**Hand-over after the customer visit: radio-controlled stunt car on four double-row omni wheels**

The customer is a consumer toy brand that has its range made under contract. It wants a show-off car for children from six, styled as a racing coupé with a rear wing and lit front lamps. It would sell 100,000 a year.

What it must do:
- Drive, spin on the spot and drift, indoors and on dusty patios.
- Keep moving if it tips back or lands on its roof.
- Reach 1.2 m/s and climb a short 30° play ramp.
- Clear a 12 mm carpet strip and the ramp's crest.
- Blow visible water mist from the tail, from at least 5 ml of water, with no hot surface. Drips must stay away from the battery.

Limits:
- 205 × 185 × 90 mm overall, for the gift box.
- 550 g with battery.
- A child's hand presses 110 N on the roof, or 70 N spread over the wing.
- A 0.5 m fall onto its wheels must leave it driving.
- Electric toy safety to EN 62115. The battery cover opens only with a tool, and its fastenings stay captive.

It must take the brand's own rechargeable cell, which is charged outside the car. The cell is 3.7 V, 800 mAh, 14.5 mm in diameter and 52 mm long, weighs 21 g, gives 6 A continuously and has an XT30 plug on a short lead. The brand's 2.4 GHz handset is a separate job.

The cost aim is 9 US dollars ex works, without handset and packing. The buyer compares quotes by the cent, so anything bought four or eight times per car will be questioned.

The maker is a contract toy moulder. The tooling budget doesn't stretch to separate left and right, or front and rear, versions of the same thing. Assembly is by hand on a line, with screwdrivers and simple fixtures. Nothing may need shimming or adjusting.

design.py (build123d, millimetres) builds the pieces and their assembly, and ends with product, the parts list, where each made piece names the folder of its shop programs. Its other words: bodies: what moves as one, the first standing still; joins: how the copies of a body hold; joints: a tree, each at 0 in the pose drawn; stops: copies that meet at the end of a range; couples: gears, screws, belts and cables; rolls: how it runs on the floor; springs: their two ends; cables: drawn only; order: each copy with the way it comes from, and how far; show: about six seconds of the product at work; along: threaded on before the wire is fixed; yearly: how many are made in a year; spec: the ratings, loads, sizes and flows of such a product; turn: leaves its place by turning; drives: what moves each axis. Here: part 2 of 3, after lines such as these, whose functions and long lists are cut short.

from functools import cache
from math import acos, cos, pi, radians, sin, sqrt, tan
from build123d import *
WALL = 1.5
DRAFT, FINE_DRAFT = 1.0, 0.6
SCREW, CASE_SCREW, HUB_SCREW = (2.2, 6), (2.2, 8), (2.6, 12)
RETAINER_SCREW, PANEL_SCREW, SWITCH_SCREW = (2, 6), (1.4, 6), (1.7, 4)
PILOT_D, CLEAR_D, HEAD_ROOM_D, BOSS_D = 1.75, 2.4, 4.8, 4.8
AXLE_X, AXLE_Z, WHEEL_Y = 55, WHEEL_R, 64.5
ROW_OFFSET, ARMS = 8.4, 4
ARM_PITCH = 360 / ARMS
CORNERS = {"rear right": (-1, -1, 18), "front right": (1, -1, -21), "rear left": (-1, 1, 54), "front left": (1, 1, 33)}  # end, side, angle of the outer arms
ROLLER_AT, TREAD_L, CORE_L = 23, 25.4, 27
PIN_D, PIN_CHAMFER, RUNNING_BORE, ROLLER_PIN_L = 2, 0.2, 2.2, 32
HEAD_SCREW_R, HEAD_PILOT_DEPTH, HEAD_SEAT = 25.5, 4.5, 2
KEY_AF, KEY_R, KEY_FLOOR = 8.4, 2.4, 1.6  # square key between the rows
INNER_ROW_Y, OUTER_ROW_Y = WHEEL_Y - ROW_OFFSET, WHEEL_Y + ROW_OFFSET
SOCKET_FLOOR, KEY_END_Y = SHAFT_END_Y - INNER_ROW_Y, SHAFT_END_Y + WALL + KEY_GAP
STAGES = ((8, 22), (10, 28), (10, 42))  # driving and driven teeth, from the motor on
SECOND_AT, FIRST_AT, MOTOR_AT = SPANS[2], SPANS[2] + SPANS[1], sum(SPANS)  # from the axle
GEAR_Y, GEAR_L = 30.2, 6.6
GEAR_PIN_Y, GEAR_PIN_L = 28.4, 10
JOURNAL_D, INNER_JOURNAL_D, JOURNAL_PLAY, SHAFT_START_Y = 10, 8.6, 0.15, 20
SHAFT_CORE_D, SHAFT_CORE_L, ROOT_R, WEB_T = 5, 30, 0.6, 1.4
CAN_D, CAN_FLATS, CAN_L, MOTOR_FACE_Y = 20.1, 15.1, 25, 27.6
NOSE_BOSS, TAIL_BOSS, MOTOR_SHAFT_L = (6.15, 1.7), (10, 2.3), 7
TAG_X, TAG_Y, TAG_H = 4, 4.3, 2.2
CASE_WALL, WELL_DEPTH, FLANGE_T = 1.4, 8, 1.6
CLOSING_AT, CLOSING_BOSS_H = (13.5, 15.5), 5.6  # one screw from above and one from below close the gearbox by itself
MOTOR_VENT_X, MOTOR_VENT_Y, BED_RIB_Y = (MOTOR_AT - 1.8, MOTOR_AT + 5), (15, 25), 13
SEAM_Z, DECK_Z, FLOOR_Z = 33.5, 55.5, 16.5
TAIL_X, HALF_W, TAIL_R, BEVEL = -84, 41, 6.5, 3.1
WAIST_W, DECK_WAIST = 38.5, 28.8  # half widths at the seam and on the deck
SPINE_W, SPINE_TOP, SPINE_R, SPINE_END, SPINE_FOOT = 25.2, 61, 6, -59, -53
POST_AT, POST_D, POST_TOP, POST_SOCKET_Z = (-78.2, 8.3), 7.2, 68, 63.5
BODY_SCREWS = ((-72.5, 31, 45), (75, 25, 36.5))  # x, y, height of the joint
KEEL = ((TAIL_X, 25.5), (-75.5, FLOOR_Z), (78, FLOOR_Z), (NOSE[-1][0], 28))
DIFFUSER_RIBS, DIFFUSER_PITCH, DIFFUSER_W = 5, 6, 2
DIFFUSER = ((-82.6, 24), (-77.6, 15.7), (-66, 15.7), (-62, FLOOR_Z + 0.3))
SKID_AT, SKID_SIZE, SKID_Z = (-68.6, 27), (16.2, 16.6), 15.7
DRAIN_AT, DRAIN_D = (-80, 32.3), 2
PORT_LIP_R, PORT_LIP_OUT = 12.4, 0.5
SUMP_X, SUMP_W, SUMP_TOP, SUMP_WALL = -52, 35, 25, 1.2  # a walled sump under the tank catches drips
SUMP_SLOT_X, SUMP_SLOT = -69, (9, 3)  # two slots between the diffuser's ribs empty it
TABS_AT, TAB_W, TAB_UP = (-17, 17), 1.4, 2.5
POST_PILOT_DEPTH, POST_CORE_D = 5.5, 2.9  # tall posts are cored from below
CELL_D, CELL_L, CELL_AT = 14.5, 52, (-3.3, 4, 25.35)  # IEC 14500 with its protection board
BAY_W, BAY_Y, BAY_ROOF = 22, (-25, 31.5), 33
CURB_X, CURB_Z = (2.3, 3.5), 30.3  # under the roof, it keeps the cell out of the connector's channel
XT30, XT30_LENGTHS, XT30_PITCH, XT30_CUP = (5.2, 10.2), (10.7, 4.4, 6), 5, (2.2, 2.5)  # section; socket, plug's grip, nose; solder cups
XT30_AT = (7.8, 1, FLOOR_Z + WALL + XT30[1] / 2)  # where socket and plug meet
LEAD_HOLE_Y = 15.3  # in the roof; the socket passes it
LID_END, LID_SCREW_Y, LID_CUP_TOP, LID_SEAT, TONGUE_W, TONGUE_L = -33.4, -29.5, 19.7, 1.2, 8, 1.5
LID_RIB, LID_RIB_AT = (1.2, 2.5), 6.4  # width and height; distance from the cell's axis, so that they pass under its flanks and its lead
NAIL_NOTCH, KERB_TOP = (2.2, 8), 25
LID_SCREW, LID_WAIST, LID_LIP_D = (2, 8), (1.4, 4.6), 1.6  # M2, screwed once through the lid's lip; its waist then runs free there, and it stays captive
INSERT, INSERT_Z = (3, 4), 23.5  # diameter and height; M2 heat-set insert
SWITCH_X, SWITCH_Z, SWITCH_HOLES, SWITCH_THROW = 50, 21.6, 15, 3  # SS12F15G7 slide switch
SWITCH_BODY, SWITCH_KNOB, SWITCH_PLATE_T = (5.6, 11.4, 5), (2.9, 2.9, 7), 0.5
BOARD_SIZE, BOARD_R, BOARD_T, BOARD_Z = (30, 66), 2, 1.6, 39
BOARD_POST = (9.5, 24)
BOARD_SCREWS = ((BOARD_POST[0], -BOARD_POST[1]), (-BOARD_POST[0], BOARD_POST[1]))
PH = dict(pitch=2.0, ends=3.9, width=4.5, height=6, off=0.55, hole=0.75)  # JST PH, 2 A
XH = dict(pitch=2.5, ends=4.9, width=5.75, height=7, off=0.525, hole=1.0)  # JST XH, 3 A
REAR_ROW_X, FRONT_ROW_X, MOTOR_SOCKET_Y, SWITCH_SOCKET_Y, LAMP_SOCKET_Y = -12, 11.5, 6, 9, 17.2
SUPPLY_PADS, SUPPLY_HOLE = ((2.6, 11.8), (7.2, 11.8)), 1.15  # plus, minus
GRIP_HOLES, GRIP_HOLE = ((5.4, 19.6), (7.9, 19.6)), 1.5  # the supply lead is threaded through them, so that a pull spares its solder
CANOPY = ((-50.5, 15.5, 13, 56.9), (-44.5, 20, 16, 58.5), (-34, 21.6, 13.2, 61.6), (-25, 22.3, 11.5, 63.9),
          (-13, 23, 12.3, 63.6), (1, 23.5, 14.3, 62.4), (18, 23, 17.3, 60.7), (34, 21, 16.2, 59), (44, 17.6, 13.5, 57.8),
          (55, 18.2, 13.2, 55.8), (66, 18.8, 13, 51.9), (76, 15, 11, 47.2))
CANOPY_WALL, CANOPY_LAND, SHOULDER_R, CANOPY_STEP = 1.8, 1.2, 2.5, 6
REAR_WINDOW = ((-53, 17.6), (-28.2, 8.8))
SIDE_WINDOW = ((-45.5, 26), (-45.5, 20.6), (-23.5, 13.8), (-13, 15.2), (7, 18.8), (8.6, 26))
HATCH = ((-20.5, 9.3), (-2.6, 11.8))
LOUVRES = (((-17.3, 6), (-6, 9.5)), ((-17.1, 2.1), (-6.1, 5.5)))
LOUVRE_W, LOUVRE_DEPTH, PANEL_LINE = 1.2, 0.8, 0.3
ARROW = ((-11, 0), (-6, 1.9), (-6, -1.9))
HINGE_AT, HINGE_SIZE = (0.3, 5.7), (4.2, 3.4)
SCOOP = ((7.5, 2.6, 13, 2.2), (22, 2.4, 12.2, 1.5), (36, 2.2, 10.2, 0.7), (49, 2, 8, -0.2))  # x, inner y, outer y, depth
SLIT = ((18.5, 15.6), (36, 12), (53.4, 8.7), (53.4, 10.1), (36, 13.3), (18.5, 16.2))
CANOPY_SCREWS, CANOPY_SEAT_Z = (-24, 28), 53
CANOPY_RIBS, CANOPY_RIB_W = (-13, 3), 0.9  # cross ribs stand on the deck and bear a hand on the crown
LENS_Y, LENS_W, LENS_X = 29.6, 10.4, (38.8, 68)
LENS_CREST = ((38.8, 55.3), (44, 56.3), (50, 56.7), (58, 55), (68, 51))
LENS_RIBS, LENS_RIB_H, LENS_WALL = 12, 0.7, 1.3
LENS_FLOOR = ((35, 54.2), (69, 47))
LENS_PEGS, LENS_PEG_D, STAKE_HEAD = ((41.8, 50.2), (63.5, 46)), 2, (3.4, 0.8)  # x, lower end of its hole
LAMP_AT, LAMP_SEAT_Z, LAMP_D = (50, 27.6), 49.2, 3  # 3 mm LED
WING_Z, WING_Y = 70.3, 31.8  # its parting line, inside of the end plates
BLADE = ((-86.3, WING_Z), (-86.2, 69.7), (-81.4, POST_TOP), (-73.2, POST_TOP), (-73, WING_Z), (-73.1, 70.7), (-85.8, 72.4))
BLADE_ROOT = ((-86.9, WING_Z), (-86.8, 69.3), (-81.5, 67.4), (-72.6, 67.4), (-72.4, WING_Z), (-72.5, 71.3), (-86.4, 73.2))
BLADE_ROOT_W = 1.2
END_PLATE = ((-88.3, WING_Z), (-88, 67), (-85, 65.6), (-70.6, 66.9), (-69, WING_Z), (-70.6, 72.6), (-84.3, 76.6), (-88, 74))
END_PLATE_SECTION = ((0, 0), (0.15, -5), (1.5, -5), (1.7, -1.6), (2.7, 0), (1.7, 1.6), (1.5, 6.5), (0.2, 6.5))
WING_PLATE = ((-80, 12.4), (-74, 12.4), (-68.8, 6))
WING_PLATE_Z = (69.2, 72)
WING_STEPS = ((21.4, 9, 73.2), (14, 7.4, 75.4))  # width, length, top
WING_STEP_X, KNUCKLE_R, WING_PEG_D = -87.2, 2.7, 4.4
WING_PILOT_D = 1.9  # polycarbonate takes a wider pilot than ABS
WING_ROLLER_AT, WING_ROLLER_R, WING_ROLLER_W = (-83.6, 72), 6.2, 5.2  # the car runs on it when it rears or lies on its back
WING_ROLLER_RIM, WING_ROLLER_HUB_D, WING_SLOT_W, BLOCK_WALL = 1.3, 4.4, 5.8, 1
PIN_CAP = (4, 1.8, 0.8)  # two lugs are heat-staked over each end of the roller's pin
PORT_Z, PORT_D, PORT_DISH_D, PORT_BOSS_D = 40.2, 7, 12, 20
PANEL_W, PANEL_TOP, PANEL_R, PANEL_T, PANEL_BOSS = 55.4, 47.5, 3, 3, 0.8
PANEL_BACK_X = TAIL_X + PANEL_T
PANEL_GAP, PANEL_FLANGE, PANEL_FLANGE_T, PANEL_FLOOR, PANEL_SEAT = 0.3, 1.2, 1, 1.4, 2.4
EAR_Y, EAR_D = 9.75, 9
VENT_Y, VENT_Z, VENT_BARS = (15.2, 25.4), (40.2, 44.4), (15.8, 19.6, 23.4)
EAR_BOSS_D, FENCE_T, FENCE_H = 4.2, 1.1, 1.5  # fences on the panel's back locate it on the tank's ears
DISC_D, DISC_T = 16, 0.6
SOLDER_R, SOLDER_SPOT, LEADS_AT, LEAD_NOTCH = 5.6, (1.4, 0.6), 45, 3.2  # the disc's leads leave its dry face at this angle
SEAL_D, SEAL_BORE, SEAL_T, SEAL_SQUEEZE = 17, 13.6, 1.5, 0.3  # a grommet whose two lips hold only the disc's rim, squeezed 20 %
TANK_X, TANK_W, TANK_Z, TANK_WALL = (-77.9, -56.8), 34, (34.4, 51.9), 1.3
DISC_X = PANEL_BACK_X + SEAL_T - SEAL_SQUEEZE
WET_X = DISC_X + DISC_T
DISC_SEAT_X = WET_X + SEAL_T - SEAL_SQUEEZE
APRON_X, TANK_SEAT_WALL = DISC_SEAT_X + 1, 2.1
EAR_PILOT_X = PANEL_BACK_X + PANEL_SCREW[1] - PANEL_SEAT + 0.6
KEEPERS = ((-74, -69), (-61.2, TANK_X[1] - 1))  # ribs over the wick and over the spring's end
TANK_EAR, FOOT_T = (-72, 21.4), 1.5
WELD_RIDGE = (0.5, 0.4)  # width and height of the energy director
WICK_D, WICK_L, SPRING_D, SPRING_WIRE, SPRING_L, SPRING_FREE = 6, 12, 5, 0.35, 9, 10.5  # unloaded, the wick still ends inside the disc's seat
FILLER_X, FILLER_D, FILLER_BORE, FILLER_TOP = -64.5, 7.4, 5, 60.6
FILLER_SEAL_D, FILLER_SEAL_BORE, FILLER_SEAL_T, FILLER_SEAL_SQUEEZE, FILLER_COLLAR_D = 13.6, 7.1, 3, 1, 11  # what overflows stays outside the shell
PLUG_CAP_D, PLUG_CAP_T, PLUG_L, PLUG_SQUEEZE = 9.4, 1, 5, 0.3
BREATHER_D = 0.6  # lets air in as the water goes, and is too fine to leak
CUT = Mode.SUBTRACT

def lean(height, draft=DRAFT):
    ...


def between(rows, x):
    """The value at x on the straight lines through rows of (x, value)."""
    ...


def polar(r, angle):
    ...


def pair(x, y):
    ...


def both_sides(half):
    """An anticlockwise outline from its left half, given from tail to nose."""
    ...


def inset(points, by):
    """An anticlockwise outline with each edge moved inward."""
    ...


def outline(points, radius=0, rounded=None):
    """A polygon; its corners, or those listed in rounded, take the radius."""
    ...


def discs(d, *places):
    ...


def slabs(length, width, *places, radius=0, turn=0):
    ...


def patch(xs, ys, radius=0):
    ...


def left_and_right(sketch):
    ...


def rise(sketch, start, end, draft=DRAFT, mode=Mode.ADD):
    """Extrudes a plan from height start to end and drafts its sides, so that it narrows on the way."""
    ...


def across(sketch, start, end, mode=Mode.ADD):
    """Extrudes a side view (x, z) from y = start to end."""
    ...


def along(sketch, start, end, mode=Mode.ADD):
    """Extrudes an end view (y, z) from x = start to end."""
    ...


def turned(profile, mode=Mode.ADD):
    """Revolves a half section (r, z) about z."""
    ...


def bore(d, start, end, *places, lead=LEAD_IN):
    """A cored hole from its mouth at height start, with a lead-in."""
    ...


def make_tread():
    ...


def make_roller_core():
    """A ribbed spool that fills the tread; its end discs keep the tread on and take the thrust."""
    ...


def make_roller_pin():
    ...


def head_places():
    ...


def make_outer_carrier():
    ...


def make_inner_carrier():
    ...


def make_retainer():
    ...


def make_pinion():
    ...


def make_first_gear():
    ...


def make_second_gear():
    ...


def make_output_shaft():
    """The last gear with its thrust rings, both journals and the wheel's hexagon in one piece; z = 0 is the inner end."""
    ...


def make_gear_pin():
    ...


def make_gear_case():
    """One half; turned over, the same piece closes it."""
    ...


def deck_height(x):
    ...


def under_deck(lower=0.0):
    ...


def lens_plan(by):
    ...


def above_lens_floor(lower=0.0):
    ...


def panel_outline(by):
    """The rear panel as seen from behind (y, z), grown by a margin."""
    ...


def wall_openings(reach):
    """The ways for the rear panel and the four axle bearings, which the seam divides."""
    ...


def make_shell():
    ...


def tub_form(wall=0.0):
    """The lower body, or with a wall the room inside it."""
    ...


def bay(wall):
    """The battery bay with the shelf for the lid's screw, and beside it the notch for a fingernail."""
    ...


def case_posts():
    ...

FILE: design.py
def make_tub():
    floor, case_seat = FLOOR_Z + WALL, AXLE_Z - FLANGE_T
    board_posts = [p for x in (-BOARD_POST[0], BOARD_POST[0]) for p in pair(x, BOARD_POST[1])]
    switch_posts = pair(SWITCH_X, SWITCH_HOLES / 2)
    kerbs = [(side * (TONGUE_W / 2 + 1.6), (BAY_Y[1] + WAIST_W) / 2) for side in (-1, 1)]  # they wall the tongue's notch off from the floor
    with BuildPart() as rib:
        across(outline([*DIFFUSER, (DIFFUSER[-1][0], DIFFUSER[0][1])], 4, DIFFUSER[1:2]), -DIFFUSER_W, DIFFUSER_W)
        rise(patch((TAIL_X, 0), (-DIFFUSER_W / 2 - 0.3, DIFFUSER_W / 2 + 0.3)), DIFFUSER[0][1], SKID_Z - 1, 3, Mode.INTERSECT)
    with BuildPart() as lip:  # under the port
        with Locations(on_port(TAIL_X + WALL / 2, -1)):
            Cone(PORT_LIP_R + WALL, PORT_LIP_R - 0.4, WALL, align=(Align.CENTER, Align.CENTER, Align.MIN))
        rise(patch((TAIL_X - PORT_LIP_OUT, 0), (-HALF_W, HALF_W)), SEAM_Z, FLOOR_Z, mode=Mode.INTERSECT)
    with BuildPart() as sump:
        rise(patch((TAIL_X - 5, SUMP_X), (-SUMP_W / 2, SUMP_W / 2), 2 + SUMP_WALL), SUMP_TOP, FLOOR_Z, -FINE_DRAFT)
        rise(patch((TAIL_X - 4, SUMP_X - SUMP_WALL), (SUMP_WALL - SUMP_W / 2, SUMP_W / 2 - SUMP_WALL), 2), SUMP_TOP, FLOOR_Z, FINE_DRAFT, CUT)
        add(tub_form(WALL / 2), mode=Mode.INTERSECT)
    with BuildPart() as part:
        add(tub_form())
        add(lip.part)
        with GridLocations(0, DIFFUSER_PITCH, 1, DIFFUSER_RIBS):
            add(rib.part)
        rise(slabs(*SKID_SIZE, *pair(*SKID_AT), radius=1.5), floor, SKID_Z, 3)
        add(tub_form(WALL), mode=CUT)
        add(bay(WALL))
        for x, y, z in BODY_SCREWS:
            rise(discs(HEAD_ROOM_D + 2.6, *pair(x, y)), z + 1, floor - 0.2, -FINE_DRAFT)
        rise(discs(BOSS_D, *case_posts()), case_seat, floor, -FINE_DRAFT)
        rise(discs(BOSS_D, *pair(*TANK_EAR)), TANK_Z[0], floor, -FINE_DRAFT)
        rise(discs(BOSS_D, *board_posts), BOARD_Z, BAY_ROOF + 0.5, -DRAFT)
        rise(discs(HEAD_ROOM_D + 2.2, (0, LID_SCREW_Y)), INSERT_Z + INSERT[1] + 1 + WALL, LID_CUP_TOP + 0.5, -DRAFT)
        rise(discs(BOSS_D - 1, *switch_posts), SWITCH_Z, floor, -DRAFT)
        rise(slabs(CAN_FLATS - 4, TAB_W, *[p for end in (-1, 1) for p in pair(end * (AXLE_X - MOTOR_AT), BED_RIB_Y)]), AXLE_Z - CAN_FLATS / 2 - CASE_WALL, floor, -FINE_DRAFT)
        add(sump.part)
        rise(slabs(SUMP_WALL, WAIST_W - BAY_Y[1] - 2.6, *kerbs), KERB_TOP, floor, -FINE_DRAFT)
        for x in TABS_AT:
            rise(slabs(TAB_W, 2.1, *pair(x, WAIST_W - WALL - 0.85)), SEAM_Z, floor - 0.3, -FINE_DRAFT)
            rise(slabs(TAB_W, 1.8, *pair(x, WAIST_W - WALL - 1)), SEAM_Z, SEAM_Z + TAB_UP, 4)
        add(bay(0), mode=CUT)
        rise(patch(CURB_X, (CELL_AT[1] - CELL_L / 2 + 4, CELL_AT[1] + CELL_L / 2 - 8)), CURB_Z, BAY_ROOF + 0.3, -FINE_DRAFT)
        rise(slabs(1.2, 1.6, *[(x, BAY_Y[1] - 0.55) for x in (-0.7 * BAY_W / 2, 0.7 * BAY_W / 2)]), floor, BAY_ROOF + 0.3, -FINE_DRAFT)
        rise(patch((CELL_AT[0] - 0.6, CELL_AT[0] + 0.6), (BAY_Y[0] - 0.2, CELL_AT[1] - CELL_L / 2 - 0.4)), floor + 2, BAY_ROOF + 0.3, -FINE_DRAFT)
        add(tongue_notch(), mode=CUT)
        rise(slabs(XT30[0] + 0.6, XT30[1] + 0.8, (XT30_AT[0], LEAD_HOLE_Y), radius=0.5), BAY_ROOF, BAY_ROOF + WALL, 0, CUT)
        rise(slabs(SWITCH_KNOB[0] + 0.6, SWITCH_KNOB[1] + SWITCH_THROW + 0.6, (SWITCH_X, 0)), FLOOR_Z, floor, 0, CUT)
        for x, y, z in BODY_SCREWS:
            rise(discs(HEAD_ROOM_D, *pair(x, y)), z - WALL, SKID_Z - 1, -FINE_DRAFT, CUT)
            rise(discs(CLEAR_D, *pair(x, y)), z - WALL, z, 0, CUT)
            rise(discs(BOSS_D + 0.15, *pair(x, y)), z, z + 1, -15, CUT)
        for top, posts in ((case_seat, case_posts()), (TANK_Z[0], pair(*TANK_EAR))):
            bore(PILOT_D, top, top - POST_PILOT_DEPTH, *posts)
            rise(discs(POST_CORE_D, *posts), SKID_Z, top - POST_PILOT_DEPTH - WALL, DRAFT, CUT)
        bore(PILOT_D, BOARD_Z, BAY_ROOF + 1, *board_posts)
        rise(discs(HEAD_ROOM_D, (0, LID_SCREW_Y)), LID_CUP_TOP, INSERT_Z, mode=CUT)
        bore(INSERT[0], INSERT_Z, INSERT_Z + INSERT[1] + 1, (0, LID_SCREW_Y), lead=0.2)
        bore(0.8 * SWITCH_SCREW[0], SWITCH_Z, FLOOR_Z + 1, *switch_posts, lead=0.3)
        rise(discs(DRAIN_D, *pair(*DRAIN_AT)), FLOOR_Z, KEEL[0][1], 0, CUT)
        rise(slabs(*SUMP_SLOT, *pair(SUMP_SLOT_X, DIFFUSER_PITCH / 2), radius=1), FLOOR_Z, SUMP_TOP, DRAFT, CUT)
        add(wall_openings(2), mode=CUT)
    return part.part


def tongue_notch():
    with BuildPart() as part:
        rise(patch((-TONGUE_W / 2 - 0.3, TONGUE_W / 2 + 0.3), (BAY_Y[1] - 1, BAY_Y[1] + WALL + 0.1)), FLOOR_Z, FLOOR_Z + 2 * WALL + 0.6, 2)
    return part.part


def make_battery_lid():
    half, top = BAY_W / 2 - 0.2, FLOOR_Z + WALL
    with BuildPart() as part:
        rise(patch((-half, half), (LID_END + 0.2, BAY_Y[1] - 0.2), 1), FLOOR_Z, top, 3)
        rise(patch((-TONGUE_W / 2, TONGUE_W / 2), (BAY_Y[1] - 1.1, BAY_Y[1] + WALL - 0.3)), FLOOR_Z, top + 1.2, 2)
        rise(patch((-TONGUE_W / 2 + 0.3, TONGUE_W / 2 - 0.3), (BAY_Y[1], BAY_Y[1] + WALL + TONGUE_L), 0.8), top, top + 1.2, 10)
        rise(discs(HEAD_ROOM_D + 2.4, (0, LID_SCREW_Y)), top, LID_CUP_TOP, 3)
        ribs = [(CELL_AT[0] + way * LID_RIB_AT, sum(BAY_Y) / 2) for way in (-1, 1)]  # they keep the lid from bowing off its hook
        rise(slabs(LID_RIB[0], BAY_Y[1] - BAY_Y[0] - 1, *ribs), top, top + LID_RIB[1])
        rise(discs(HEAD_ROOM_D, (0, LID_SCREW_Y)), FLOOR_Z, LID_CUP_TOP - LID_SEAT, 3, CUT)
        bore(LID_LIP_D, LID_CUP_TOP - LID_SEAT, LID_CUP_TOP, (0, LID_SCREW_Y), lead=0.2)
    return part.part


# ---------------------------------------------------------------- canopy, lenses and wing

def canopy_row(x):
    """Half widths and roof height at x, eased across the given stations."""
    def eased(column):
        rows = [(row[0], row[column]) for row in CANOPY]
        return sum(between(rows, x + k * CANOPY_STEP / 4) for k in (-1, 0, 1)) / 3
    return [eased(column) for column in (1, 2, 3)]


@cache
def canopy_form(wall=0.0):
    """The canopy down through the deck, or with a wall the surface that far beneath it."""
    start, end = CANOPY[0][0] + wall, CANOPY[-1][0] - wall
    count, sections = round((end - start) / CANOPY_STEP), []
    for x in (start + (end - start) * k / count for k in range(count + 1)):
        base, roof, top = canopy_row(x)
        land = min(deck_height(x) + CANOPY_LAND, top - 0.2) - 0.8 * wall
        base, roof, top = base - 0.7 * wall, roof - 0.3 * wall, top - wall
        edges = [Edge.make_line((x, -base - 0.2, land - 4), (x, base + 0.2, land - 4)), Edge.make_line((x, SHOULDER_R - roof, top), (x, roof - SHOULDER_R, top))]
        for side in (-1, 1):
            foot, hem, corner = Vector(x, side * (base + 0.2), land - 4), Vector(x, side * base, land), Vector(x, side * roof, top)
            shoulder = corner + (hem - corner) * 0.3
            edges += [Edge.make_line(foot, hem), Edge.make_line(hem, shoulder), Edge.make_bezier(shoulder, corner, (x, side * (roof - SHOULDER_R), top))]
        sections.append(Face(Wire(edges)))
    with BuildPart() as part:
        loft(sections)
    return part.part


def scoops(wall):
    sections = []
    for x, inner, outer, depth in SCOOP:
        roof = canopy_row(x)[2]
        low, flare = roof - depth - wall, 1.6 + depth / 2
        corners = [(inner - 1 - wall, roof + 1), (inner + flare - wall / 2, low), (outer - flare + wall / 2, low), (outer + 1 + wall, roof + 1)]
        tilt = 10 if x == SCOOP[0][0] else 0
        sections.append(Plane((x - wall, 0, roof), x_dir=(0, 1, 0), z_dir=(cos(radians(tilt)), 0, sin(radians(tilt)))) * Pos(0, -roof) * outline(corners, 2, corners[1:3]))
    with BuildPart() as part:
        loft(sections)
    return [part.part, part.part.mirror(Plane.XZ)]


def engraving(faces, depth):
    """What is sunk into the canopy's surface, to an even depth."""
    with BuildPart() as part:
        rise(faces, SPINE_TOP + 5, DECK_Z - 3, 0)
        add(canopy_form(depth), mode=CUT)
    return part.solids()


@cache
def canopy_room():
    with BuildPart() as part:
        add(canopy_form(CANOPY_WALL))
        add(scoops(1.3), mode=CUT)
    return part.part


def make_canopy():
    screws = [(x, 0) for x in CANOPY_SCREWS]
    with BuildSketch() as lines:
        add(outline(both_sides(HATCH), 2))
        add(outline(inset(both_sides(HATCH), 0.6), 1.4), mode=CUT)
        add(slabs(*HINGE_SIZE, *pair(*HINGE_AT)))
        add(slabs(*(size - 1.2 for size in HINGE_SIZE), *pair(*HINGE_AT)), mode=CUT)
        add(outline(both_sides(REAR_WINDOW)))
        add(left_and_right(outline(SIDE_WINDOW)))
    with BuildSketch() as vents:
        for a, b in LOUVRES:
            for side in (-1, 1):
                SlotCenterPoint(((a[0] + b[0]) / 2, side * (a[1] + b[1]) / 2), (b[0], side * b[1]), LOUVRE_W)
        add(outline(ARROW))
        add(left_and_right(outline(SLIT)))
    with BuildPart() as ribs:
        rise(slabs(CANOPY_RIB_W, 2 * DECK_WAIST, *[(x, 0) for x in CANOPY_RIBS]), DECK_Z, SPINE_TOP + 5, -FINE_DRAFT)
        add(canopy_form(CANOPY_WALL - 0.5), mode=Mode.INTERSECT)
    with BuildPart() as part:
        add(canopy_form())
        add(engraving(lines.sketch, PANEL_LINE), mode=CUT)
        add(engraving(vents.sketch, LOUVRE_DEPTH), mode=CUT)
        add(scoops(0), mode=CUT)
        add(canopy_room(), mode=CUT)
        add(under_deck(), mode=CUT)
        add(ribs.solids())
        for x, y in screws:
            roof = canopy_row(x)[2]
            rise(discs(BOSS_D, (x, y)), CANOPY_SEAT_Z, roof - 1.2, -FINE_DRAFT)
            bore(PILOT_D, CANOPY_SEAT_Z, min(CANOPY_SEAT_Z + 7.5, roof - 1.3), (x, y))
    return part.part


def lens_room():
    crest = [(x, z - LENS_RIB_H - LENS_WALL) for x, z in LENS_CREST]
    with BuildPart() as part:
        rise(patch((LENS_PEGS[0][0] + 2.2, LENS_PEGS[1][0] - 2.2), (LENS_WALL - LENS_W / 2, LENS_W / 2 - LENS_WALL), 1.5), LENS_FLOOR[1][1], SPINE_TOP, DRAFT)
        across(outline([*crest, (crest[-1][0], SEAM_Z), (crest[0][0], SEAM_Z)]), -LENS_W, LENS_W, Mode.INTERSECT)
    return part.part


def make_lens(staked=True):
    """Saw-tooth ribs across a hollow cap; its two pegs are heat-staked under the shell."""
    pitch, teeth = (LENS_X[1] - LENS_X[0]) / LENS_RIBS, []
    for x in (LENS_X[0] + k * pitch for k in range(LENS_RIBS)):
        teeth += [(x, between(LENS_CREST, x) - LENS_RIB_H), (x + 0.7 * pitch, between(LENS_CREST, x + 0.7 * pitch))]
    head_d, head_h = STAKE_HEAD
    with BuildPart() as part:
        rise(lens_plan(0), LENS_FLOOR[1][1], SPINE_TOP, DRAFT)
        across(above_lens_floor(), -LENS_W, LENS_W, Mode.INTERSECT)
        across(outline([*teeth, (LENS_X[1], LENS_CREST[-1][1] - LENS_RIB_H), (LENS_X[1], SEAM_Z), (LENS_X[0], SEAM_Z)]), -LENS_W, LENS_W, Mode.INTERSECT)
        add(lens_room(), mode=CUT)
        for x, z in LENS_PEGS:
            rise(discs(LENS_PEG_D, (x, 0)), between(LENS_FLOOR, x) + 0.5, z if staked else z - head_h * (head_d / LENS_PEG_D) ** 2, 0)
            if staked:
                rise(discs(head_d, (x, 0)), z, z - head_h, 0)
    return part.part


def make_wing(staked=True):
    """The roller's pin drops into two hollow blocks from above, and lugs are heat-staked over its ends."""
    (pin_x, pin_z), (block_w, block_l, block_top) = WING_ROLLER_AT, WING_STEPS[1]
    (cap_l, cap_w, cap_h), pin_top = PIN_CAP, pin_z + PIN_D / 2
    caps, lug_l = pair(pin_x, (WING_SLOT_W / 2 + block_w / 2 - BLOCK_WALL) / 2 - 0.4), (cap_l - PIN_D) / 2
    slot = patch((TAIL_X - 10, pin_x + WING_ROLLER_R + 0.5), (-WING_SLOT_W / 2, WING_SLOT_W / 2), 0.5)
    with BuildPart() as plate:
        along(outline([(WING_Y + y, WING_Z + z) for y, z in END_PLATE_SECTION]), TAIL_X - 10, 0)
        across(outline(END_PLATE, 0.8, [p for p in END_PLATE if p[1] != WING_Z]), 0, HALF_W, Mode.INTERSECT)
        across(outline(BLADE_ROOT), WING_Y - BLADE_ROOT_W, WING_Y + 0.6)
    with BuildPart() as part:
        across(outline(BLADE), -WING_Y - 0.5, WING_Y + 0.5)
        add([plate.part, plate.part.mirror(Plane.XZ)])
        for top in WING_PLATE_Z:
            rise(outline(both_sides(WING_PLATE)), WING_Z, top, 12)
        for width, length, top in WING_STEPS:
            rise(patch((WING_STEP_X, WING_STEP_X + length), (-width / 2, width / 2), 0.8), WING_Z, top, 2)
        rise(patch((WING_STEP_X, WING_STEP_X + WING_STEPS[0][1]), (-WING_STEPS[0][0] / 2, WING_STEPS[0][0] / 2), 0.8), WING_Z, WING_PLATE_Z[0], 2)
        across(discs(2 * KNUCKLE_R, (pin_x, block_top - KNUCKLE_R - 0.3)), 1.2 - WING_STEPS[0][0] / 2, WING_STEPS[0][0] / 2 - 1.2)
        rise(discs(POST_D - 0.2, *pair(*POST_AT)), WING_Z, POST_TOP, 2)
        rise(discs(WING_PEG_D, *pair(*POST_AT)), POST_TOP, POST_SOCKET_Z, DRAFT)
        chamfer(part.edges().group_by(Axis.Z)[0], 0.3)
        bore(WING_PILOT_D, POST_SOCKET_Z, WING_Z, *pair(*POST_AT), lead=0.3)
        rise(slabs(3.2, 3, *pair(WING_STEP_X + 3, block_w / 2 + 1), radius=0.5), POST_TOP, WING_STEPS[0][2] - 1.3, 2, CUT)
        for end in (POST_SOCKET_Z, block_top):
            rise(slot, WING_Z, end, -DRAFT, CUT)
        rise(slabs(block_l - 2 * BLOCK_WALL - 0.2, block_w - 2 * BLOCK_WALL - 0.2, (WING_STEP_X + block_l / 2, 0), radius=0.3), block_top, pin_top, 2, CUT)
        across(slabs(PIN_D, 2 * PIN_D, (pin_x, pin_z + PIN_D / 2), radius=PIN_D / 2 - 0.01), -GEAR_PIN_L / 2 - 0.1, GEAR_PIN_L / 2 + 0.1, CUT)
        if staked:
            rise(slabs(cap_l, cap_w, *caps), pin_top, pin_top + cap_h, 0)
        else:
            rise(slabs(lug_l, cap_w, *[(x + way * (cap_l - lug_l) / 2, y) for x, y in caps for way in (-1, 1)]), pin_top, pin_top + cap_h * cap_l / (2 * lug_l), 0)
    return part.part


def make_wing_roller():
    """Rim, web and hub; the hub stands proud and takes the thrust."""
    half, hub, rim = WING_ROLLER_W / 2, WING_ROLLER_HUB_D / 2, WING_ROLLER_R - WING_ROLLER_RIM
    side = [(WING_ROLLER_R - lean(half), half), (rim, half), (rim - 0.1, WEB_T / 2), (hub + 0.1, WEB_T / 2), (hub, half + 0.1), (0, half + 0.1)]
    with BuildPart() as part:
        turned(outline([(WING_ROLLER_R, 0), *side, *[(r, -z) for r, z in reversed(side)]], 0.4, pair(*side[0])))
        bore(RUNNING_BORE - 0.05, -half - 0.1, half + 0.1, lead=0.2)
    return part.part


# ---------------------------------------------------------------- rear panel and mist unit

def make_rear_panel():
    """Drawn lying on its back, with the port at the origin."""
    ears, face = ((-EAR_Y, 0), (EAR_Y, 0)), PANEL_T + PANEL_BOSS
    with BuildPart() as fences:
        rise(discs(EAR_BOSS_D + 2 * FENCE_T + 0.3, *ears), 0, -FENCE_H, 2)
        rise(discs(EAR_BOSS_D + 0.1, *ears), 0, -FENCE_H, -6, CUT)
        rise(slabs(2 * EAR_Y + 0.8, PORT_BOSS_D), 0, -FENCE_H, -2, CUT)
    with BuildPart() as part:
        rise(Pos(0, -PORT_Z) * panel_outline(PANEL_FLANGE), 0, PANEL_FLANGE_T, 0)
        rise(Pos(0, -PORT_Z) * panel_outline(0), PANEL_FLANGE_T, PANEL_T, 0)
        rise(discs(PORT_BOSS_D - 0.4), PANEL_T, face, 20)
        rise(discs(EAR_D, *ears), PANEL_T, face, 20)
        for side in (-1, 1):
            low, high = (z - PORT_Z for z in VENT_Z)
            rise(patch([side * y for y in VENT_Y], (high - 0.9, high)), PANEL_T, PANEL_T + 0.5, 15)
            rise(slabs(1.2, high - low, *[(side * y, (low + high) / 2) for y in VENT_BARS]), PANEL_T, PANEL_T + 0.5, 15)
            rise(patch((side * (EAR_Y + EAR_D / 2), side * (PANEL_W / 2 - WALL)), (SEAM_Z - PORT_Z + WALL, PANEL_TOP - PORT_Z - WALL), 1.5), 0, PANEL_T - WALL, 2, CUT)
        rise(discs(PORT_DISH_D), face, PANEL_FLOOR, 8, CUT)
        rise(discs(PORT_D), 0, PANEL_FLOOR, 0, CUT)
        rise(discs(2.3 * PANEL_SCREW[0], *ears), face, PANEL_SEAT, 3, CUT)
        rise(discs(PANEL_SCREW[0] + 0.2, *ears), 0, PANEL_SEAT, 0, CUT)
        add(fences.solids())
    return part.part


def tank_plan(by):
    """The tank's outside, or a line within it; the rear wall is thicker, for the seat of the disc."""
    return patch((TANK_X[0] + (by + TANK_SEAT_WALL - TANK_WALL if by else 0), TANK_X[1] - by), (by - TANK_W / 2, TANK_W / 2 - by), max(2.5 - by, 0.5))


def lead_notch():
    """The way of the disc's leads through the grommet's dry lip and the tank's collar."""
    return slabs(6, LEAD_NOTCH, polar(DISC_D / 2, LEADS_AT), turn=LEADS_AT)


def make_tank():
    rim, top = TANK_Z[0] + FOOT_T, TANK_Z[1]
    ears, roof = ((-EAR_Y, PORT_Z), (EAR_Y, PORT_Z)), top - TANK_WALL
    with BuildPart() as part:
        rise(tank_plan(0), rim, top)
        rise(discs(FILLER_D, (FILLER_X, 0)), top, FILLER_TOP, FINE_DRAFT)
        along(discs(PORT_BOSS_D - 0.6, (0, PORT_Z)), PANEL_BACK_X, APRON_X)
        along(discs(EAR_BOSS_D, *ears), PANEL_BACK_X, APRON_X)
        rise(tank_plan(TANK_WALL), rim, roof, mode=CUT)
        for xs in KEEPERS:
            rise(patch(xs, (-0.6, 0.6)), PORT_Z + WICK_D / 2 + 0.2, roof + 0.3, -FINE_DRAFT)
        rise(discs(FILLER_BORE + 0.2, (FILLER_X, 0)), roof, FILLER_TOP, FINE_DRAFT, CUT)
        along(discs(SEAL_D, (0, PORT_Z)), PANEL_BACK_X, DISC_SEAT_X, CUT)
        for d, y, lead in ((SEAL_D, 0, 0.3), *[(0.8 * PANEL_SCREW[0], y, 0.15) for y, _ in ears]):
            with Locations(Pos(Y=y) * on_port(PANEL_BACK_X)):
                Cone(d / 2 + lead, d / 2 - lead, 3 * lead, align=(Align.CENTER, Align.CENTER, Align.MIN), mode=CUT)
        along(discs(WICK_D + 0.3, (0, PORT_Z)), DISC_SEAT_X, TANK_X[0] + TANK_SEAT_WALL + 0.5, CUT)
        along(Pos(0, PORT_Z) * lead_notch(), PANEL_BACK_X, DISC_X, CUT)
        along(discs(0.8 * PANEL_SCREW[0], *ears), PANEL_BACK_X, EAR_PILOT_X, CUT)
    return part.part


def weld_ridge(by, way):
    """A ridge (1) or a groove (-1) of the same section, all round the weld face."""
    rim, (width, height) = TANK_Z[0] + FOOT_T, WELD_RIDGE
    with BuildPart() as part:
        rise(tank_plan(by), rim, rim + way * height, 28)
        rise(tank_plan(by + width), rim, rim + way * height, -28, CUT)
    return part.part


def make_tank_base(welded=True):
    """Closes the tank from below, and guides the wick and its spring. It is moulded with an energy director, whose melt fills the groove beside it."""
    bottom, rim = TANK_Z[0], TANK_Z[0] + FOOT_T
    with BuildPart() as part:
        rise(tank_plan(0), rim, bottom, 2)
        rise(slabs(6.4, 2 * TANK_EAR[1] + 6.4, (TANK_EAR[0], 0), radius=3), rim, bottom, 2)
        rise(patch((TAIL_X, APRON_X), (-PORT_BOSS_D / 2, PORT_BOSS_D / 2)), bottom, rim, 0, CUT)
        rise(tank_plan(TANK_WALL + 0.05), rim, rim + 1.2, 6)
        rise(tank_plan(TANK_WALL + 1.15), rim + 1.2, rim, 2, CUT)
        guide = (TANK_X[0] + 5, TANK_X[1] - TANK_WALL - 0.8)
        rise(patch((TAIL_X, guide[1] + 1), (-WICK_D / 2 - 0.25, WICK_D / 2 + 0.25)), rim, rim + 2, 0, CUT)
        rise(left_and_right(patch(guide, (WICK_D / 2 + 0.25, WICK_D / 2 + 1.45))), rim, PORT_Z + 2.5, DRAFT)
        rise(patch(guide, (-0.6, 0.6)), rim, PORT_Z - WICK_D / 2 - 0.15, DRAFT)
        rise(discs(CLEAR_D, *pair(*TANK_EAR)), bottom, rim, 0, CUT)
        if not welded:
            add(weld_ridge(0.2, 1))
            add(weld_ridge(0.25 + WELD_RIDGE[0], -1), mode=CUT)
    return part.part


def make_filler_plug():
    r = FILLER_BORE / 2 + PLUG_SQUEEZE
    with BuildPart() as part:
        rise(discs(PLUG_CAP_D), 0, PLUG_CAP_T, 15)
        rise(slabs(4, 3.6, (PLUG_CAP_D / 2 + 0.8, 0), radius=1.5), 0, PLUG_CAP_T, 15)
        turned([(r, 0), (r, 0.8 - PLUG_L), (r - 0.5, -PLUG_L), (r - 1.3, -PLUG_L), (r - 1.4, 0)])
        rise(discs(BREATHER_D), 0, PLUG_CAP_T, 0, CUT)
    return part.part


def make_disc_seal():
    """A grommet round the disc's rim; z = 0 is the disc's dry face."""
    with BuildPart() as part:
        rise(discs(SEAL_D), -SEAL_T, DISC_T + SEAL_T, 0)
        rise(discs(SEAL_BORE), -SEAL_T, DISC_T + SEAL_T, 0, CUT)
        rise(discs(DISC_D), 0, DISC_T, 0, CUT)
        rise(lead_notch(), 0, -SEAL_T, 0, CUT)
    return part.part


def make_filler_seal():
    with BuildPart() as part:
        rise(discs(FILLER_SEAL_D), 0, FILLER_SEAL_T, 0)
        rise(discs(FILLER_SEAL_BORE), 0, FILLER_SEAL_T, 0, CUT)
    return part.part


def make_wick_spring():
    with BuildPart() as part:
        rise(discs(SPRING_D), 0, SPRING_L, 0)
        rise(discs(SPRING_D - 2 * SPRING_WIRE), 0, SPRING_L, 0, CUT)
    return part.part


# ---------------------------------------------------------------- board and bought parts

# Each circuit has a housing of its own. Piece: series, ways
HOUSINGS = {"Motor": (PH, 4), "Switch": (PH, 3), "PH": (PH, 2), "XH": (XH, 2)}
# reference: housing, x, y; rear and front gearbox, right and left lamp, mist disc, switch
SOCKETS = {"J1": ("Motor", REAR_ROW_X, -MOTOR_SOCKET_Y), "J2": ("Motor", FRONT_ROW_X, MOTOR_SOCKET_Y), "J3": ("PH", FRONT_ROW_X, -LAMP_SOCKET_Y),
           "J4": ("PH", FRONT_ROW_X, LAMP_SOCKET_Y), "J5": ("XH", REAR_ROW_X, LAMP_SOCKET_Y), "J6": ("Switch", FRONT_ROW_X, -SWITCH_SOCKET_Y)}
PLUG_UP, PLUG_GRIP = 1.8, 0.04


def contacts(housing, x=0, y=0):
    series, ways = HOUSINGS[housing]
    return [(x, y + (k - (ways - 1) / 2) * series["pitch"]) for k in range(ways)]


def housing_length(housing):
    series, ways = HOUSINGS[housing]
    return series["ends"] + (ways - 1) * series["pitch"]


def make_board():
    with BuildPart() as part:
        rise(slabs(*BOARD_SIZE, radius=BOARD_R), 0, BOARD_T, 0)
        for d, places in ((CLEAR_D, BOARD_SCREWS), (SUPPLY_HOLE, SUPPLY_PADS), (GRIP_HOLE, GRIP_HOLES)):
            rise(discs(d, *places), 0, BOARD_T, 0, CUT)
        for housing, x, y in SOCKETS.values():
            rise(discs(HOUSINGS[housing][0]["hole"], *contacts(housing, x, y)), 0, BOARD_T, 0, CUT)
    return part.part


def plug_section(housing, grip=0.0):
    """The plug's nose with its key rib."""
    series, length = HOUSINGS[housing][0], housing_length(housing)
    with BuildSketch() as sketch:
        add(slabs(series["width"] - 1.2 + grip, length - 1.2 + grip, (series["off"], 0)))
        add(slabs(1.2, length - series["ends"], (series["off"] - series["width"] / 2 + 0.6, 0)))
    return sketch.sketch


def make_socket(housing):
    series = HOUSINGS[housing][0]
    with BuildPart() as part:
        rise(slabs(series["width"], housing_length(housing), (series["off"], 0)), 0, series["height"], 0)
        rise(plug_section(housing), WALL, series["height"], 0, CUT)
        rise(discs(series["hole"] - 0.2, *contacts(housing)), 0, -BOARD_T - 1.4, 0)
    return part.part


def make_plug(housing):
    series = HOUSINGS[housing][0]
    top = series["height"] + PLUG_UP
    with BuildPart() as part:
        rise(plug_section(housing, PLUG_GRIP), WALL, series["height"], 0)
        rise(slabs(series["width"] - 0.8, housing_length(housing), (series["off"], 0)), series["height"], top, 0)
        rise(slabs(1.5, 1.4, *contacts(housing)), top, top - 0.6, 0, CUT)
    return part.part


def xt30_section(by=0.0):
    """Two bevelled corners key it."""
    w, h = (size / 2 - by for size in XT30)
    return outline([(-w, -h), (w, -h), (w, h - 1.2), (w - 1.2, h), (1.2 - w, h), (-w, h - 1.2)])


def make_battery_socket():
    length, _, nose = XT30_LENGTHS
    with BuildPart() as part:
        rise(xt30_section(), 0, length, 0)
        rise(xt30_section(0.6), 0, nose, 0, CUT)
        rise(discs(XT30_CUP[0], *pair(0, XT30_PITCH / 2)), length, length + XT30_CUP[1], 0)
    return part.part


def make_battery_plug():
    _, grip, nose = XT30_LENGTHS
    with BuildPart() as part:
        rise(xt30_section(), 0, -grip, 0)
        rise(xt30_section(0.6 - PLUG_GRIP / 2), 0, nose, 0)
        rise(discs(XT30_CUP[0], *pair(0, XT30_PITCH / 2)), -grip, -grip - XT30_CUP[1], 0)
    return part.part


def make_lid_screw():
    (d, length), (waist_d, waist_l), head_h = LID_SCREW, LID_WAIST, 0.8 * LID_SCREW[0]
    with BuildPart() as part:
        turned([(0, -length), (waist_d / 2, -length), (d / 2, 0.25 - length), (d / 2, -waist_l), (waist_d / 2, -waist_l), (waist_d / 2, 0),
                (d, 0), (d, 0.45 * head_h), (0.6 * d, head_h), (0, head_h)])
        for turn in (0, 90):
            rise(slabs(1.1 * d, 0.22 * d, turn=turn), head_h, 0.45 * head_h, 0, CUT)
    return part.part


def make_lid_insert():
    with BuildPart() as part:
        rise(discs(INSERT[0]), 0, -INSERT[1], 0)
        rise(discs(LID_SCREW[0]), 0, -INSERT[1], 0, CUT)
    return part.part


def make_screw(d, length):
    head_r, head_h = round(1.9 * d, 1) / 2, 0.83 * d
    with BuildPart() as part:
        turned([(0, -length), (0.1 * d, -length), (d / 2, 0.8 * d - length), (d / 2, 0), (head_r, 0), (head_r, 0.58 * head_h), (0.66 * head_r, head_h), (0, head_h)])
        for turn in (0, 90):
            rise(slabs(1.1 * d, 0.22 * d, turn=turn), head_h, 0.45 * head_h, 0, CUT)
    return part.part


def make_motor_can():
    with BuildPart() as part:
        rise(discs(CAN_D), 0, -CAN_L, 0)
        rise(slabs(CAN_D + 1, CAN_FLATS), 0, -CAN_L, 0, Mode.INTERSECT)
        rise(discs(NOSE_BOSS[0]), 0, NOSE_BOSS[1], 0)
        rise(discs(TAIL_BOSS[0]), -CAN_L, -CAN_L - TAIL_BOSS[1], 0)
        tag = TAG_Y - MOTOR_FACE_Y
        rise(slabs(0.4, TAG_H + 1, *[(x, (CAN_FLATS + TAG_H - 1) / 2) for x in (-TAG_X, TAG_X)]), tag - 0.9, tag + 0.9, 0)
        rise(discs(PIN_D + 0.06), NOSE_BOSS[1], -CAN_L, 0, CUT)
        rise(discs(CAN_FLATS - 1.6), -2, 2 - CAN_L, 0, CUT)
    return part.part


def make_motor_rotor():
    with BuildPart() as part:
        rise(discs(PIN_D), MOTOR_SHAFT_L, 0.1 - CAN_L, 0)
        rise(discs(CAN_FLATS - 2.4), -2.1, 2.1 - CAN_L, 0)
    return part.part


def make_cell():
    with BuildPart() as part:
        Cylinder(CELL_D / 2, CELL_L)
        fillet(part.edges().filter_by(GeomType.CIRCLE), 1)
    return part.part

def make_switch_body():
    width, length, height = SWITCH_BODY
    with BuildPart() as part:
        rise(slabs(width, SWITCH_HOLES + 4.4, radius=1), 0, SWITCH_PLATE_T, 0)
        rise(slabs(width, length), 0, height, 0)
        rise(discs(SWITCH_SCREW[0] + 0.3, *pair(0, SWITCH_HOLES / 2)), 0, SWITCH_PLATE_T, 0, CUT)
        rise(slabs(SWITCH_KNOB[0] + 0.1, SWITCH_KNOB[1] + SWITCH_THROW), 0, SWITCH_PLATE_T, 0, CUT)
        rise(slabs(width - 1.4, length - 1.4), SWITCH_PLATE_T, height - 1.5, 0, CUT)
        rise(slabs(1.4, 0.5, (0, -SWITCH_THROW), (0, 0), (0, SWITCH_THROW)), height, height + 3, 0)
    return part.part


def make_switch_knob():
    width, length, height = SWITCH_BODY
    with BuildPart() as part:
        rise(slabs(width - 1.5, length - 1.5 - SWITCH_THROW), SWITCH_PLATE_T + 0.02, height - 1.52, 0)
        rise(slabs(*SWITCH_KNOB[:2]), SWITCH_PLATE_T + 0.02, -SWITCH_KNOB[2], 0)
    return part.part


def make_lamp():
    with BuildPart() as part:
        rise(discs(LAMP_D), 0, 4.2, 0)
        fillet(part.edges().group_by(Axis.Z)[-1], 1.4)
        rise(discs(LAMP_D + 0.8), 0, -1, 0)
        rise(slabs(0.5, 0.5, (-1.27, 0), (1.27, 0)), -1, -3, 0)
    return part.part


def solder_spot(pole, r=SOLDER_R):
    """Where a lead is soldered to the disc, or a place further out along it."""
    at = Vector(r, pole * LEAD_NOTCH / 4).rotate(Axis.Z, LEADS_AT)
    return at.X, at.Y


def make_mist_disc():
    """A perforated steel membrane with a piezo ring and two solder joints on its dry side."""
    with BuildPart() as part:
        rise(discs(DISC_D), 0, DISC_T, 0)
        rise(discs(PORT_D + 1), 0, DISC_T - 0.15, 0, CUT)
        rise(discs(SOLDER_SPOT[0], solder_spot(-1), solder_spot(1)), 0, -SOLDER_SPOT[1], 20)
    return part.part


def make_wick():
    with BuildPart() as part:
        rise(discs(WICK_D), 0, WICK_L, 0)
    return part.part


# ---------------------------------------------------------------- places

def on_shaft(x, y, side, angle=0.0):
    """A piece whose z points to that side of the car; angle turns its x from forward to up."""
    return Plane((x, y, AXLE_Z), x_dir=(cos(radians(angle)), 0, sin(radians(angle))), z_dir=(0, side, 0)).location


def meshed(angle, count, mate_count, toward):
    """The angle at which a mate, lying in the direction toward, has a gap opposite a tooth."""
    return toward + 180 + (180 - (angle - toward) * count) / mate_count


def on_port(x, way=1):
    return Plane((x, 0, PORT_Z), x_dir=(0, way, 0), z_dir=(way, 0, 0)).location


def on_board(housing):
    return [Pos(x, y, BOARD_Z + BOARD_T) for kind, x, y in SOCKETS.values() if kind == housing]


class Drive:
    """Where the pieces of one wheel and its gear train lie."""

    def __init__(self, name, end, side, angle):
        self.name, self.end, self.side = name, end, side
        x, toward = end * AXLE_X, 180 if end > 0 else 0
        self.xs = {key: x - end * at for key, at in (("wheel", 0), ("second gear", SECOND_AT), ("first gear", FIRST_AT), ("motor", MOTOR_AT))}
        inner = angle + ARM_PITCH / 2
        second = meshed(inner, STAGES[2][1], STAGES[2][0], toward)
        first = meshed(second, STAGES[1][1], STAGES[1][0], toward)
        pinion = meshed(first, STAGES[0][1], STAGES[0][0], toward)
        rows = ((side * OUTER_ROW_Y, angle), (side * INNER_ROW_Y, inner))
        self.outer, self.inner = (on_shaft(x, y, side, a) for y, a in rows)
        self.retainers = [on_shaft(x, y, -side, a) for y, a in rows]
        self.screws = [place * Pos(*p, HEAD_SEAT) for place in self.retainers for p in head_places()]
        self.rollers = [row * Rot(Z=(k + 0.5) * ARM_PITCH) * Pos(X=ROLLER_AT) * Rot(X=90) for row in (self.outer, self.inner) for k in range(ARMS)]
        self.hub_screw = on_shaft(x, side * (KEY_END_Y + KEY_FLOOR), side)
        self.shaft = on_shaft(x, side * SHAFT_START_Y, side, inner)
        self.second = on_shaft(self.xs["second gear"], side * GEAR_Y, side, second)
        self.first = on_shaft(self.xs["first gear"], side * GEAR_Y, side, first)
        self.pinion = on_shaft(self.xs["motor"], side * GEAR_Y, side, pinion)
        self.motor = on_shaft(self.xs["motor"], side * MOTOR_FACE_Y, side, 180 if side > 0 else 0)
        self.pins = [on_shaft(self.xs[key], side * (GEAR_PIN_Y + GEAR_PIN_L / 2), side) for key in ("first gear", "second gear")]


DRIVES = [Drive(name, *corner) for name, corner in CORNERS.items()]
CASES = [Pos(end * AXLE_X, 0, AXLE_Z) * Rot(Z=180 if end > 0 else 0) * Rot(X=flip) for end in (-1, 1) for flip in (180, 0)]
UP = Rot(180, 0, 0)  # a screw that is driven from below


if __name__ == "__main__":
    tread, core, roller_pin, gear_pin = make_tread(), make_roller_core(), make_roller_pin(), make_gear_pin()
    outer, inner, retainer = make_outer_carrier(), make_inner_carrier(), make_retainer()
    pinion, first_gear, second_gear, shaft, case = make_pinion(), make_first_gear(), make_second_gear(), make_output_shaft(), make_gear_case()
    can, rotor, lens, lamp = make_motor_can(), make_motor_rotor(), make_lens(), make_lamp()
    screw, case_screw, hub_screw = (make_screw(*size) for size in (SCREW, CASE_SCREW, HUB_SCREW))
    retainer_screw, panel_screw, switch_screw = (make_screw(*size) for size in (RETAINER_SCREW, PANEL_SCREW, SWITCH_SCREW))
    sockets, plugs = ({housing: make(housing) for housing in HOUSINGS} for make in (make_socket, make_plug))
    rollers = [place for d in DRIVES for place in d.rollers]
    panel, connector = on_port(PANEL_BACK_X, -1), Pos(*XT30_AT) * Rot(X=90)
    wing_axle = Pos(WING_ROLLER_AT[0], 0, WING_ROLLER_AT[1]) * Rot(X=90)
    assembly = Compound(children=[
        Pos() * make_tub(),  # Tub-1
        Pos() * make_shell(),  # Shell-1
        Pos() * make_canopy(),  # Canopy-1
        Pos() * make_wing(),  # Wing-1
        wing_axle * make_wing_roller(),  # Wing roller-1
        wing_axle * gear_pin,  # Wing pin-1
        *[Pos(Y=side * LENS_Y) * lens for side in (-1, 1)],  # Lens
        *[Pos(*p, LAMP_SEAT_Z) * lamp for p in pair(*LAMP_AT)],  # Lamp
        panel * make_rear_panel(),  # Rear panel-1
        Pos() * make_tank(),  # Tank-1
        Pos() * make_tank_base(),  # Tank base-1
        Pos(FILLER_X, 0, SPINE_TOP) * Rot(Z=-90) * make_filler_plug(),  # Filler plug-1
        Pos(FILLER_X, 0, TANK_Z[1]) * make_filler_seal(),  # Filler seal-1
        on_port(DISC_X) * make_mist_disc(),  # Mist disc-1
        on_port(DISC_X) * make_disc_seal(),  # Disc seal-1
        on_port(WET_X) * make_wick(),  # Wick-1
        on_port(WET_X + WICK_L) * make_wick_spring(),  # Wick spring-1
        Pos() * make_battery_lid(),  # Battery lid-1
        Pos(*CELL_AT) * Rot(X=90) * make_cell(),  # Cell-1
        connector * make_battery_socket(),  # Battery socket-1
        connector * make_battery_plug(),  # Battery plug-1
        Pos(SWITCH_X, 0, SWITCH_Z) * make_switch_body(),  # Switch-1
        Pos(SWITCH_X, SWITCH_THROW / 2, SWITCH_Z) * make_switch_knob(),  # Switch knob-1
        Pos(Z=BOARD_Z) * make_board(),  # Board-1
        *[place * sockets["Motor"] for place in on_board("Motor")],  # Motor socket
        *[place * plugs["Motor"] for place in on_board("Motor")],  # Motor plug
        *[place * sockets["Switch"] for place in on_board("Switch")],  # Switch socket
        *[place * plugs["Switch"] for place in on_board("Switch")],  # Switch plug
        *[place * sockets["PH"] for place in on_board("PH")],  # PH socket
        *[place * plugs["PH"] for place in on_board("PH")],  # PH plug
        *[place * sockets["XH"] for place in on_board("XH")],  # XH socket
        *[place * plugs["XH"] for place in on_board("XH")],  # XH plug
        *[place * case for place in CASES],  # Gear case
        *[d.motor * can for d in DRIVES],  # Motor
        *[d.motor * rotor for d in DRIVES],  # Motor rotor
        *[d.pinion * pinion for d in DRIVES],  # Pinion
        *[d.first * first_gear for d in DRIVES],  # First gear
        *[d.second * second_gear for d in DRIVES],  # Second gear
        *[place * gear_pin for d in DRIVES for place in d.pins],  # Gear pin
        *[d.shaft * shaft for d in DRIVES],  # Output shaft
        *[d.outer * outer for d in DRIVES],  # Outer carrier
        *[d.inner * inner for d in DRIVES],  # Inner carrier
        *[place * retainer for d in DRIVES for place in d.retainers],  # Retainer
        *[place * tread for place in rollers],  # Tread
        *[place * core for place in rollers],  # Roller core
        *[place * roller_pin for place in rollers],  # Roller pin
        *[place * retainer_screw for d in DRIVES for place in d.screws],  # Retainer screw
        *[d.hub_screw * hub_screw for d in DRIVES],  # Hub screw
        *[place * Pos(*CLOSING_AT, FLANGE_T) * screw for place in CASES],  # Gearbox screw
        *[Pos(*p, AXLE_Z + FLANGE_T) * case_screw for p in case_posts()],  # Case screw
        *[Pos(*p, z - WALL) * UP * case_screw for x, y, z in BODY_SCREWS for p in pair(x, y)],  # Body screw
        *[Pos(x, 0, CANOPY_SEAT_Z - WALL) * UP * screw for x in CANOPY_SCREWS],  # Canopy screw
        *[Pos(*p, POST_SOCKET_Z - WALL) * UP * screw for p in pair(*POST_AT)],  # Wing screw
        *[Pos(*p, TANK_Z[0] + FOOT_T) * screw for p in pair(*TANK_EAR)],  # Tank screw
        *[Pos(*p, BOARD_Z + BOARD_T) * screw for p in BOARD_SCREWS],  # Board screw
        *[panel * Pos(y, 0, PANEL_SEAT) * panel_screw for y in (-EAR_Y, EAR_Y)],  # Panel screw
        *[Pos(*p, SWITCH_Z + SWITCH_PLATE_T) * switch_screw for p in pair(SWITCH_X, SWITCH_HOLES / 2)],  # Switch screw
        Pos(0, LID_SCREW_Y, LID_CUP_TOP - LID_SEAT) * UP * make_lid_screw(),  # Lid screw-1
        Pos(0, LID_SCREW_Y, INSERT_Z) * UP * make_lid_insert(),  # Lid insert-1
    ])


# ---------------------------------------------------------------- the product

def made(name, material, finish):
    return {name: {"folder": name.lower().replace(" ", "_"), "material": material, "finish": finish}}


def tapping(size):
    return {"bought": "TAPPING {}x{}".format(*size)}


def jst(housing, socket, plug, amps):
    ways = HOUSINGS[housing][1]
    return {f"{housing} {part}": {"bought": f"JST {number} {part}, {amps} A", "finish": WHITE, "material": "PA6", "grams": round(grams * ways, 2)}
            for part, number, grams in (("socket", socket, 0.08), ("plug", plug, 0.05))}


def copies(name, count, first=0):
    return [f"{name}-{first + k + 1}" for k in range(count)]


def put(names, way, travel):
    return {"put": names if isinstance(names, list) else [names], "from": [round(v, 4) for v in way], "travel": travel}


def rolled_in(name, pitch_x, end):
    """A gear comes down beside its mate, is moved into mesh and rolls down into its seat."""
    return {**put(name, (0, 0, 1), 30), "turn": {"at": [pitch_x, 0, AXLE_Z], "axis": [0, -end, 0], "angle": 14}, "path": [[1.1 * end, 0, 0.35], [0, 0, 30]]}


GUNMETAL, DARK_GREY, BLACK, WHITE = "#6f6b60 plastic", "#4a4740 plastic", "#22221f plastic", "#ecece6 plastic"
MOTOR = "brushed DC motor type 130, 3.7 V, 15000 rpm, 1.5 A and 2.6 mN m at stall, with knurled shaft and 100 nF suppressor"
SWITCH = "slide switch SS12F15G7, 0.5 A"
PIECES = {
    **made("Tub", "ABS", DARK_GREY), **made("Shell", "ABS", "#3d3757 paint"), **made("Canopy", "ABS", WHITE), **made("Wing", "PC", BLACK),
    **made("Lens", "PC", "#c4702c plastic"), **made("Rear panel", "ABS", "#2f2e2b plastic"), **made("Battery lid", "ABS", DARK_GREY),
    **made("Tank", "ABS", BLACK), **made("Tank base", "ABS", BLACK), **made("Filler plug", "silicone", "white rubber"),
    **made("Disc seal", "silicone", "white rubber"), **made("Filler seal", "foam", "black rubber"), **made("Wick spring", "stainless steel 304", "stainless steel"),
    **made("Board", "FR4", "green"), **made("Gear case", "ABS", BLACK), **made("Pinion", "acetal (POM)", WHITE),
    **made("First gear", "PA6", WHITE), **made("Second gear", "acetal (POM)", WHITE), **made("Output shaft", "PA6-GF30", WHITE),
    **made("Gear pin", "cold-heading steel C10C", "nickel"), **made("Roller pin", "bolt steel 23MnB4", "nickel"),
    **made("Outer carrier", "ABS", GUNMETAL), **made("Inner carrier", "ABS", GUNMETAL), **made("Retainer", "ABS", GUNMETAL),
    **made("Tread", "TPE", "#2e2c62 plastic"), **made("Roller core", "PP", WHITE), **made("Wing roller", "acetal (POM)", BLACK),
    "Wing pin": {"folder": "gear_pin", "material": "cold-heading steel C10C", "finish": "nickel"},
    "Motor": {"bought": MOTOR, "finish": "zinc steel", "material": "steel", "grams": 12},
    "Motor rotor": {"bought": MOTOR, "finish": "steel", "material": "steel", "grams": 5},
    "Cell": {"bought": "lithium-ion battery 14500, 3.7 V 800 mAh, 6 A, with 8 A protection board, thermistor and lead", "finish": "blue plastic", "grams": 21},
    "Switch": {"bought": SWITCH, "finish": "steel", "grams": 0.8},
    "Switch knob": {"bought": SWITCH, "finish": "black plastic", "grams": 0.2},
    "Lamp": {"bought": "3 mm white LED, 3 V 20 mA, pre-wired", "finish": "clear", "grams": 0.2},
    "Mist disc": {"bought": "piezo mesh atomiser disc 16 mm, 110 kHz, 1.5 W, with leads", "finish": "stainless steel", "material": "stainless steel 304", "grams": 0.6},
    "Wick": {"bought": "cotton wick 6 x 12", "finish": "white felt", "material": "felt", "grams": 0.1},
    "Battery socket": {"bought": "XT30 socket, 15 A", "finish": "yellow plastic", "material": "PA6", "grams": 0.9},
    "Battery plug": {"bought": "XT30 plug, 15 A", "finish": "yellow plastic", "material": "PA6", "grams": 0.9},
    **jst("Motor", "B4B-PH-K", "PHR-4", 2), **jst("Switch", "B3B-PH-K", "PHR-3", 2), **jst("PH", "B2B-PH-K", "PHR-2", 2), **jst("XH", "B2B-XH-A", "XHP-2", 3),
    "Lid screw": {"bought": "captive pan head screw M2 x 8, waisted", "finish": "zinc steel", "material": "steel", "grams": 0.25,
                  "threads": [{"male": True, "d": LID_SCREW[0], "pitch": 0.4, "from": [0, 0, -LID_WAIST[1]], "to": [0, 0, -LID_SCREW[1]]}]},
    "Lid insert": {"bought": "INSERT M2x4"},
    **{f"{name} screw": tapping(SCREW) for name in ("Canopy", "Wing", "Tank", "Board", "Gearbox")},
    "Case screw": tapping(CASE_SCREW), "Body screw": tapping(CASE_SCREW), "Hub screw": tapping(HUB_SCREW),
    "Retainer screw": tapping(RETAINER_SCREW), "Panel screw": tapping(PANEL_SCREW), "Switch screw": tapping(SWITCH_SCREW),
}
for name in ("Lens", "Wing", "Tank base"):
    PIECES[name]["set"] = True

ABOVE, BELOW, BEHIND = (0, 0, 1), (0, 0, -1), (-1, 0, 0)
bodies, joints, couples, drives, joins = {"chassis": []}, [], [], [], []
gear_steps, wheel_steps = {-1: [], 1: []}, []
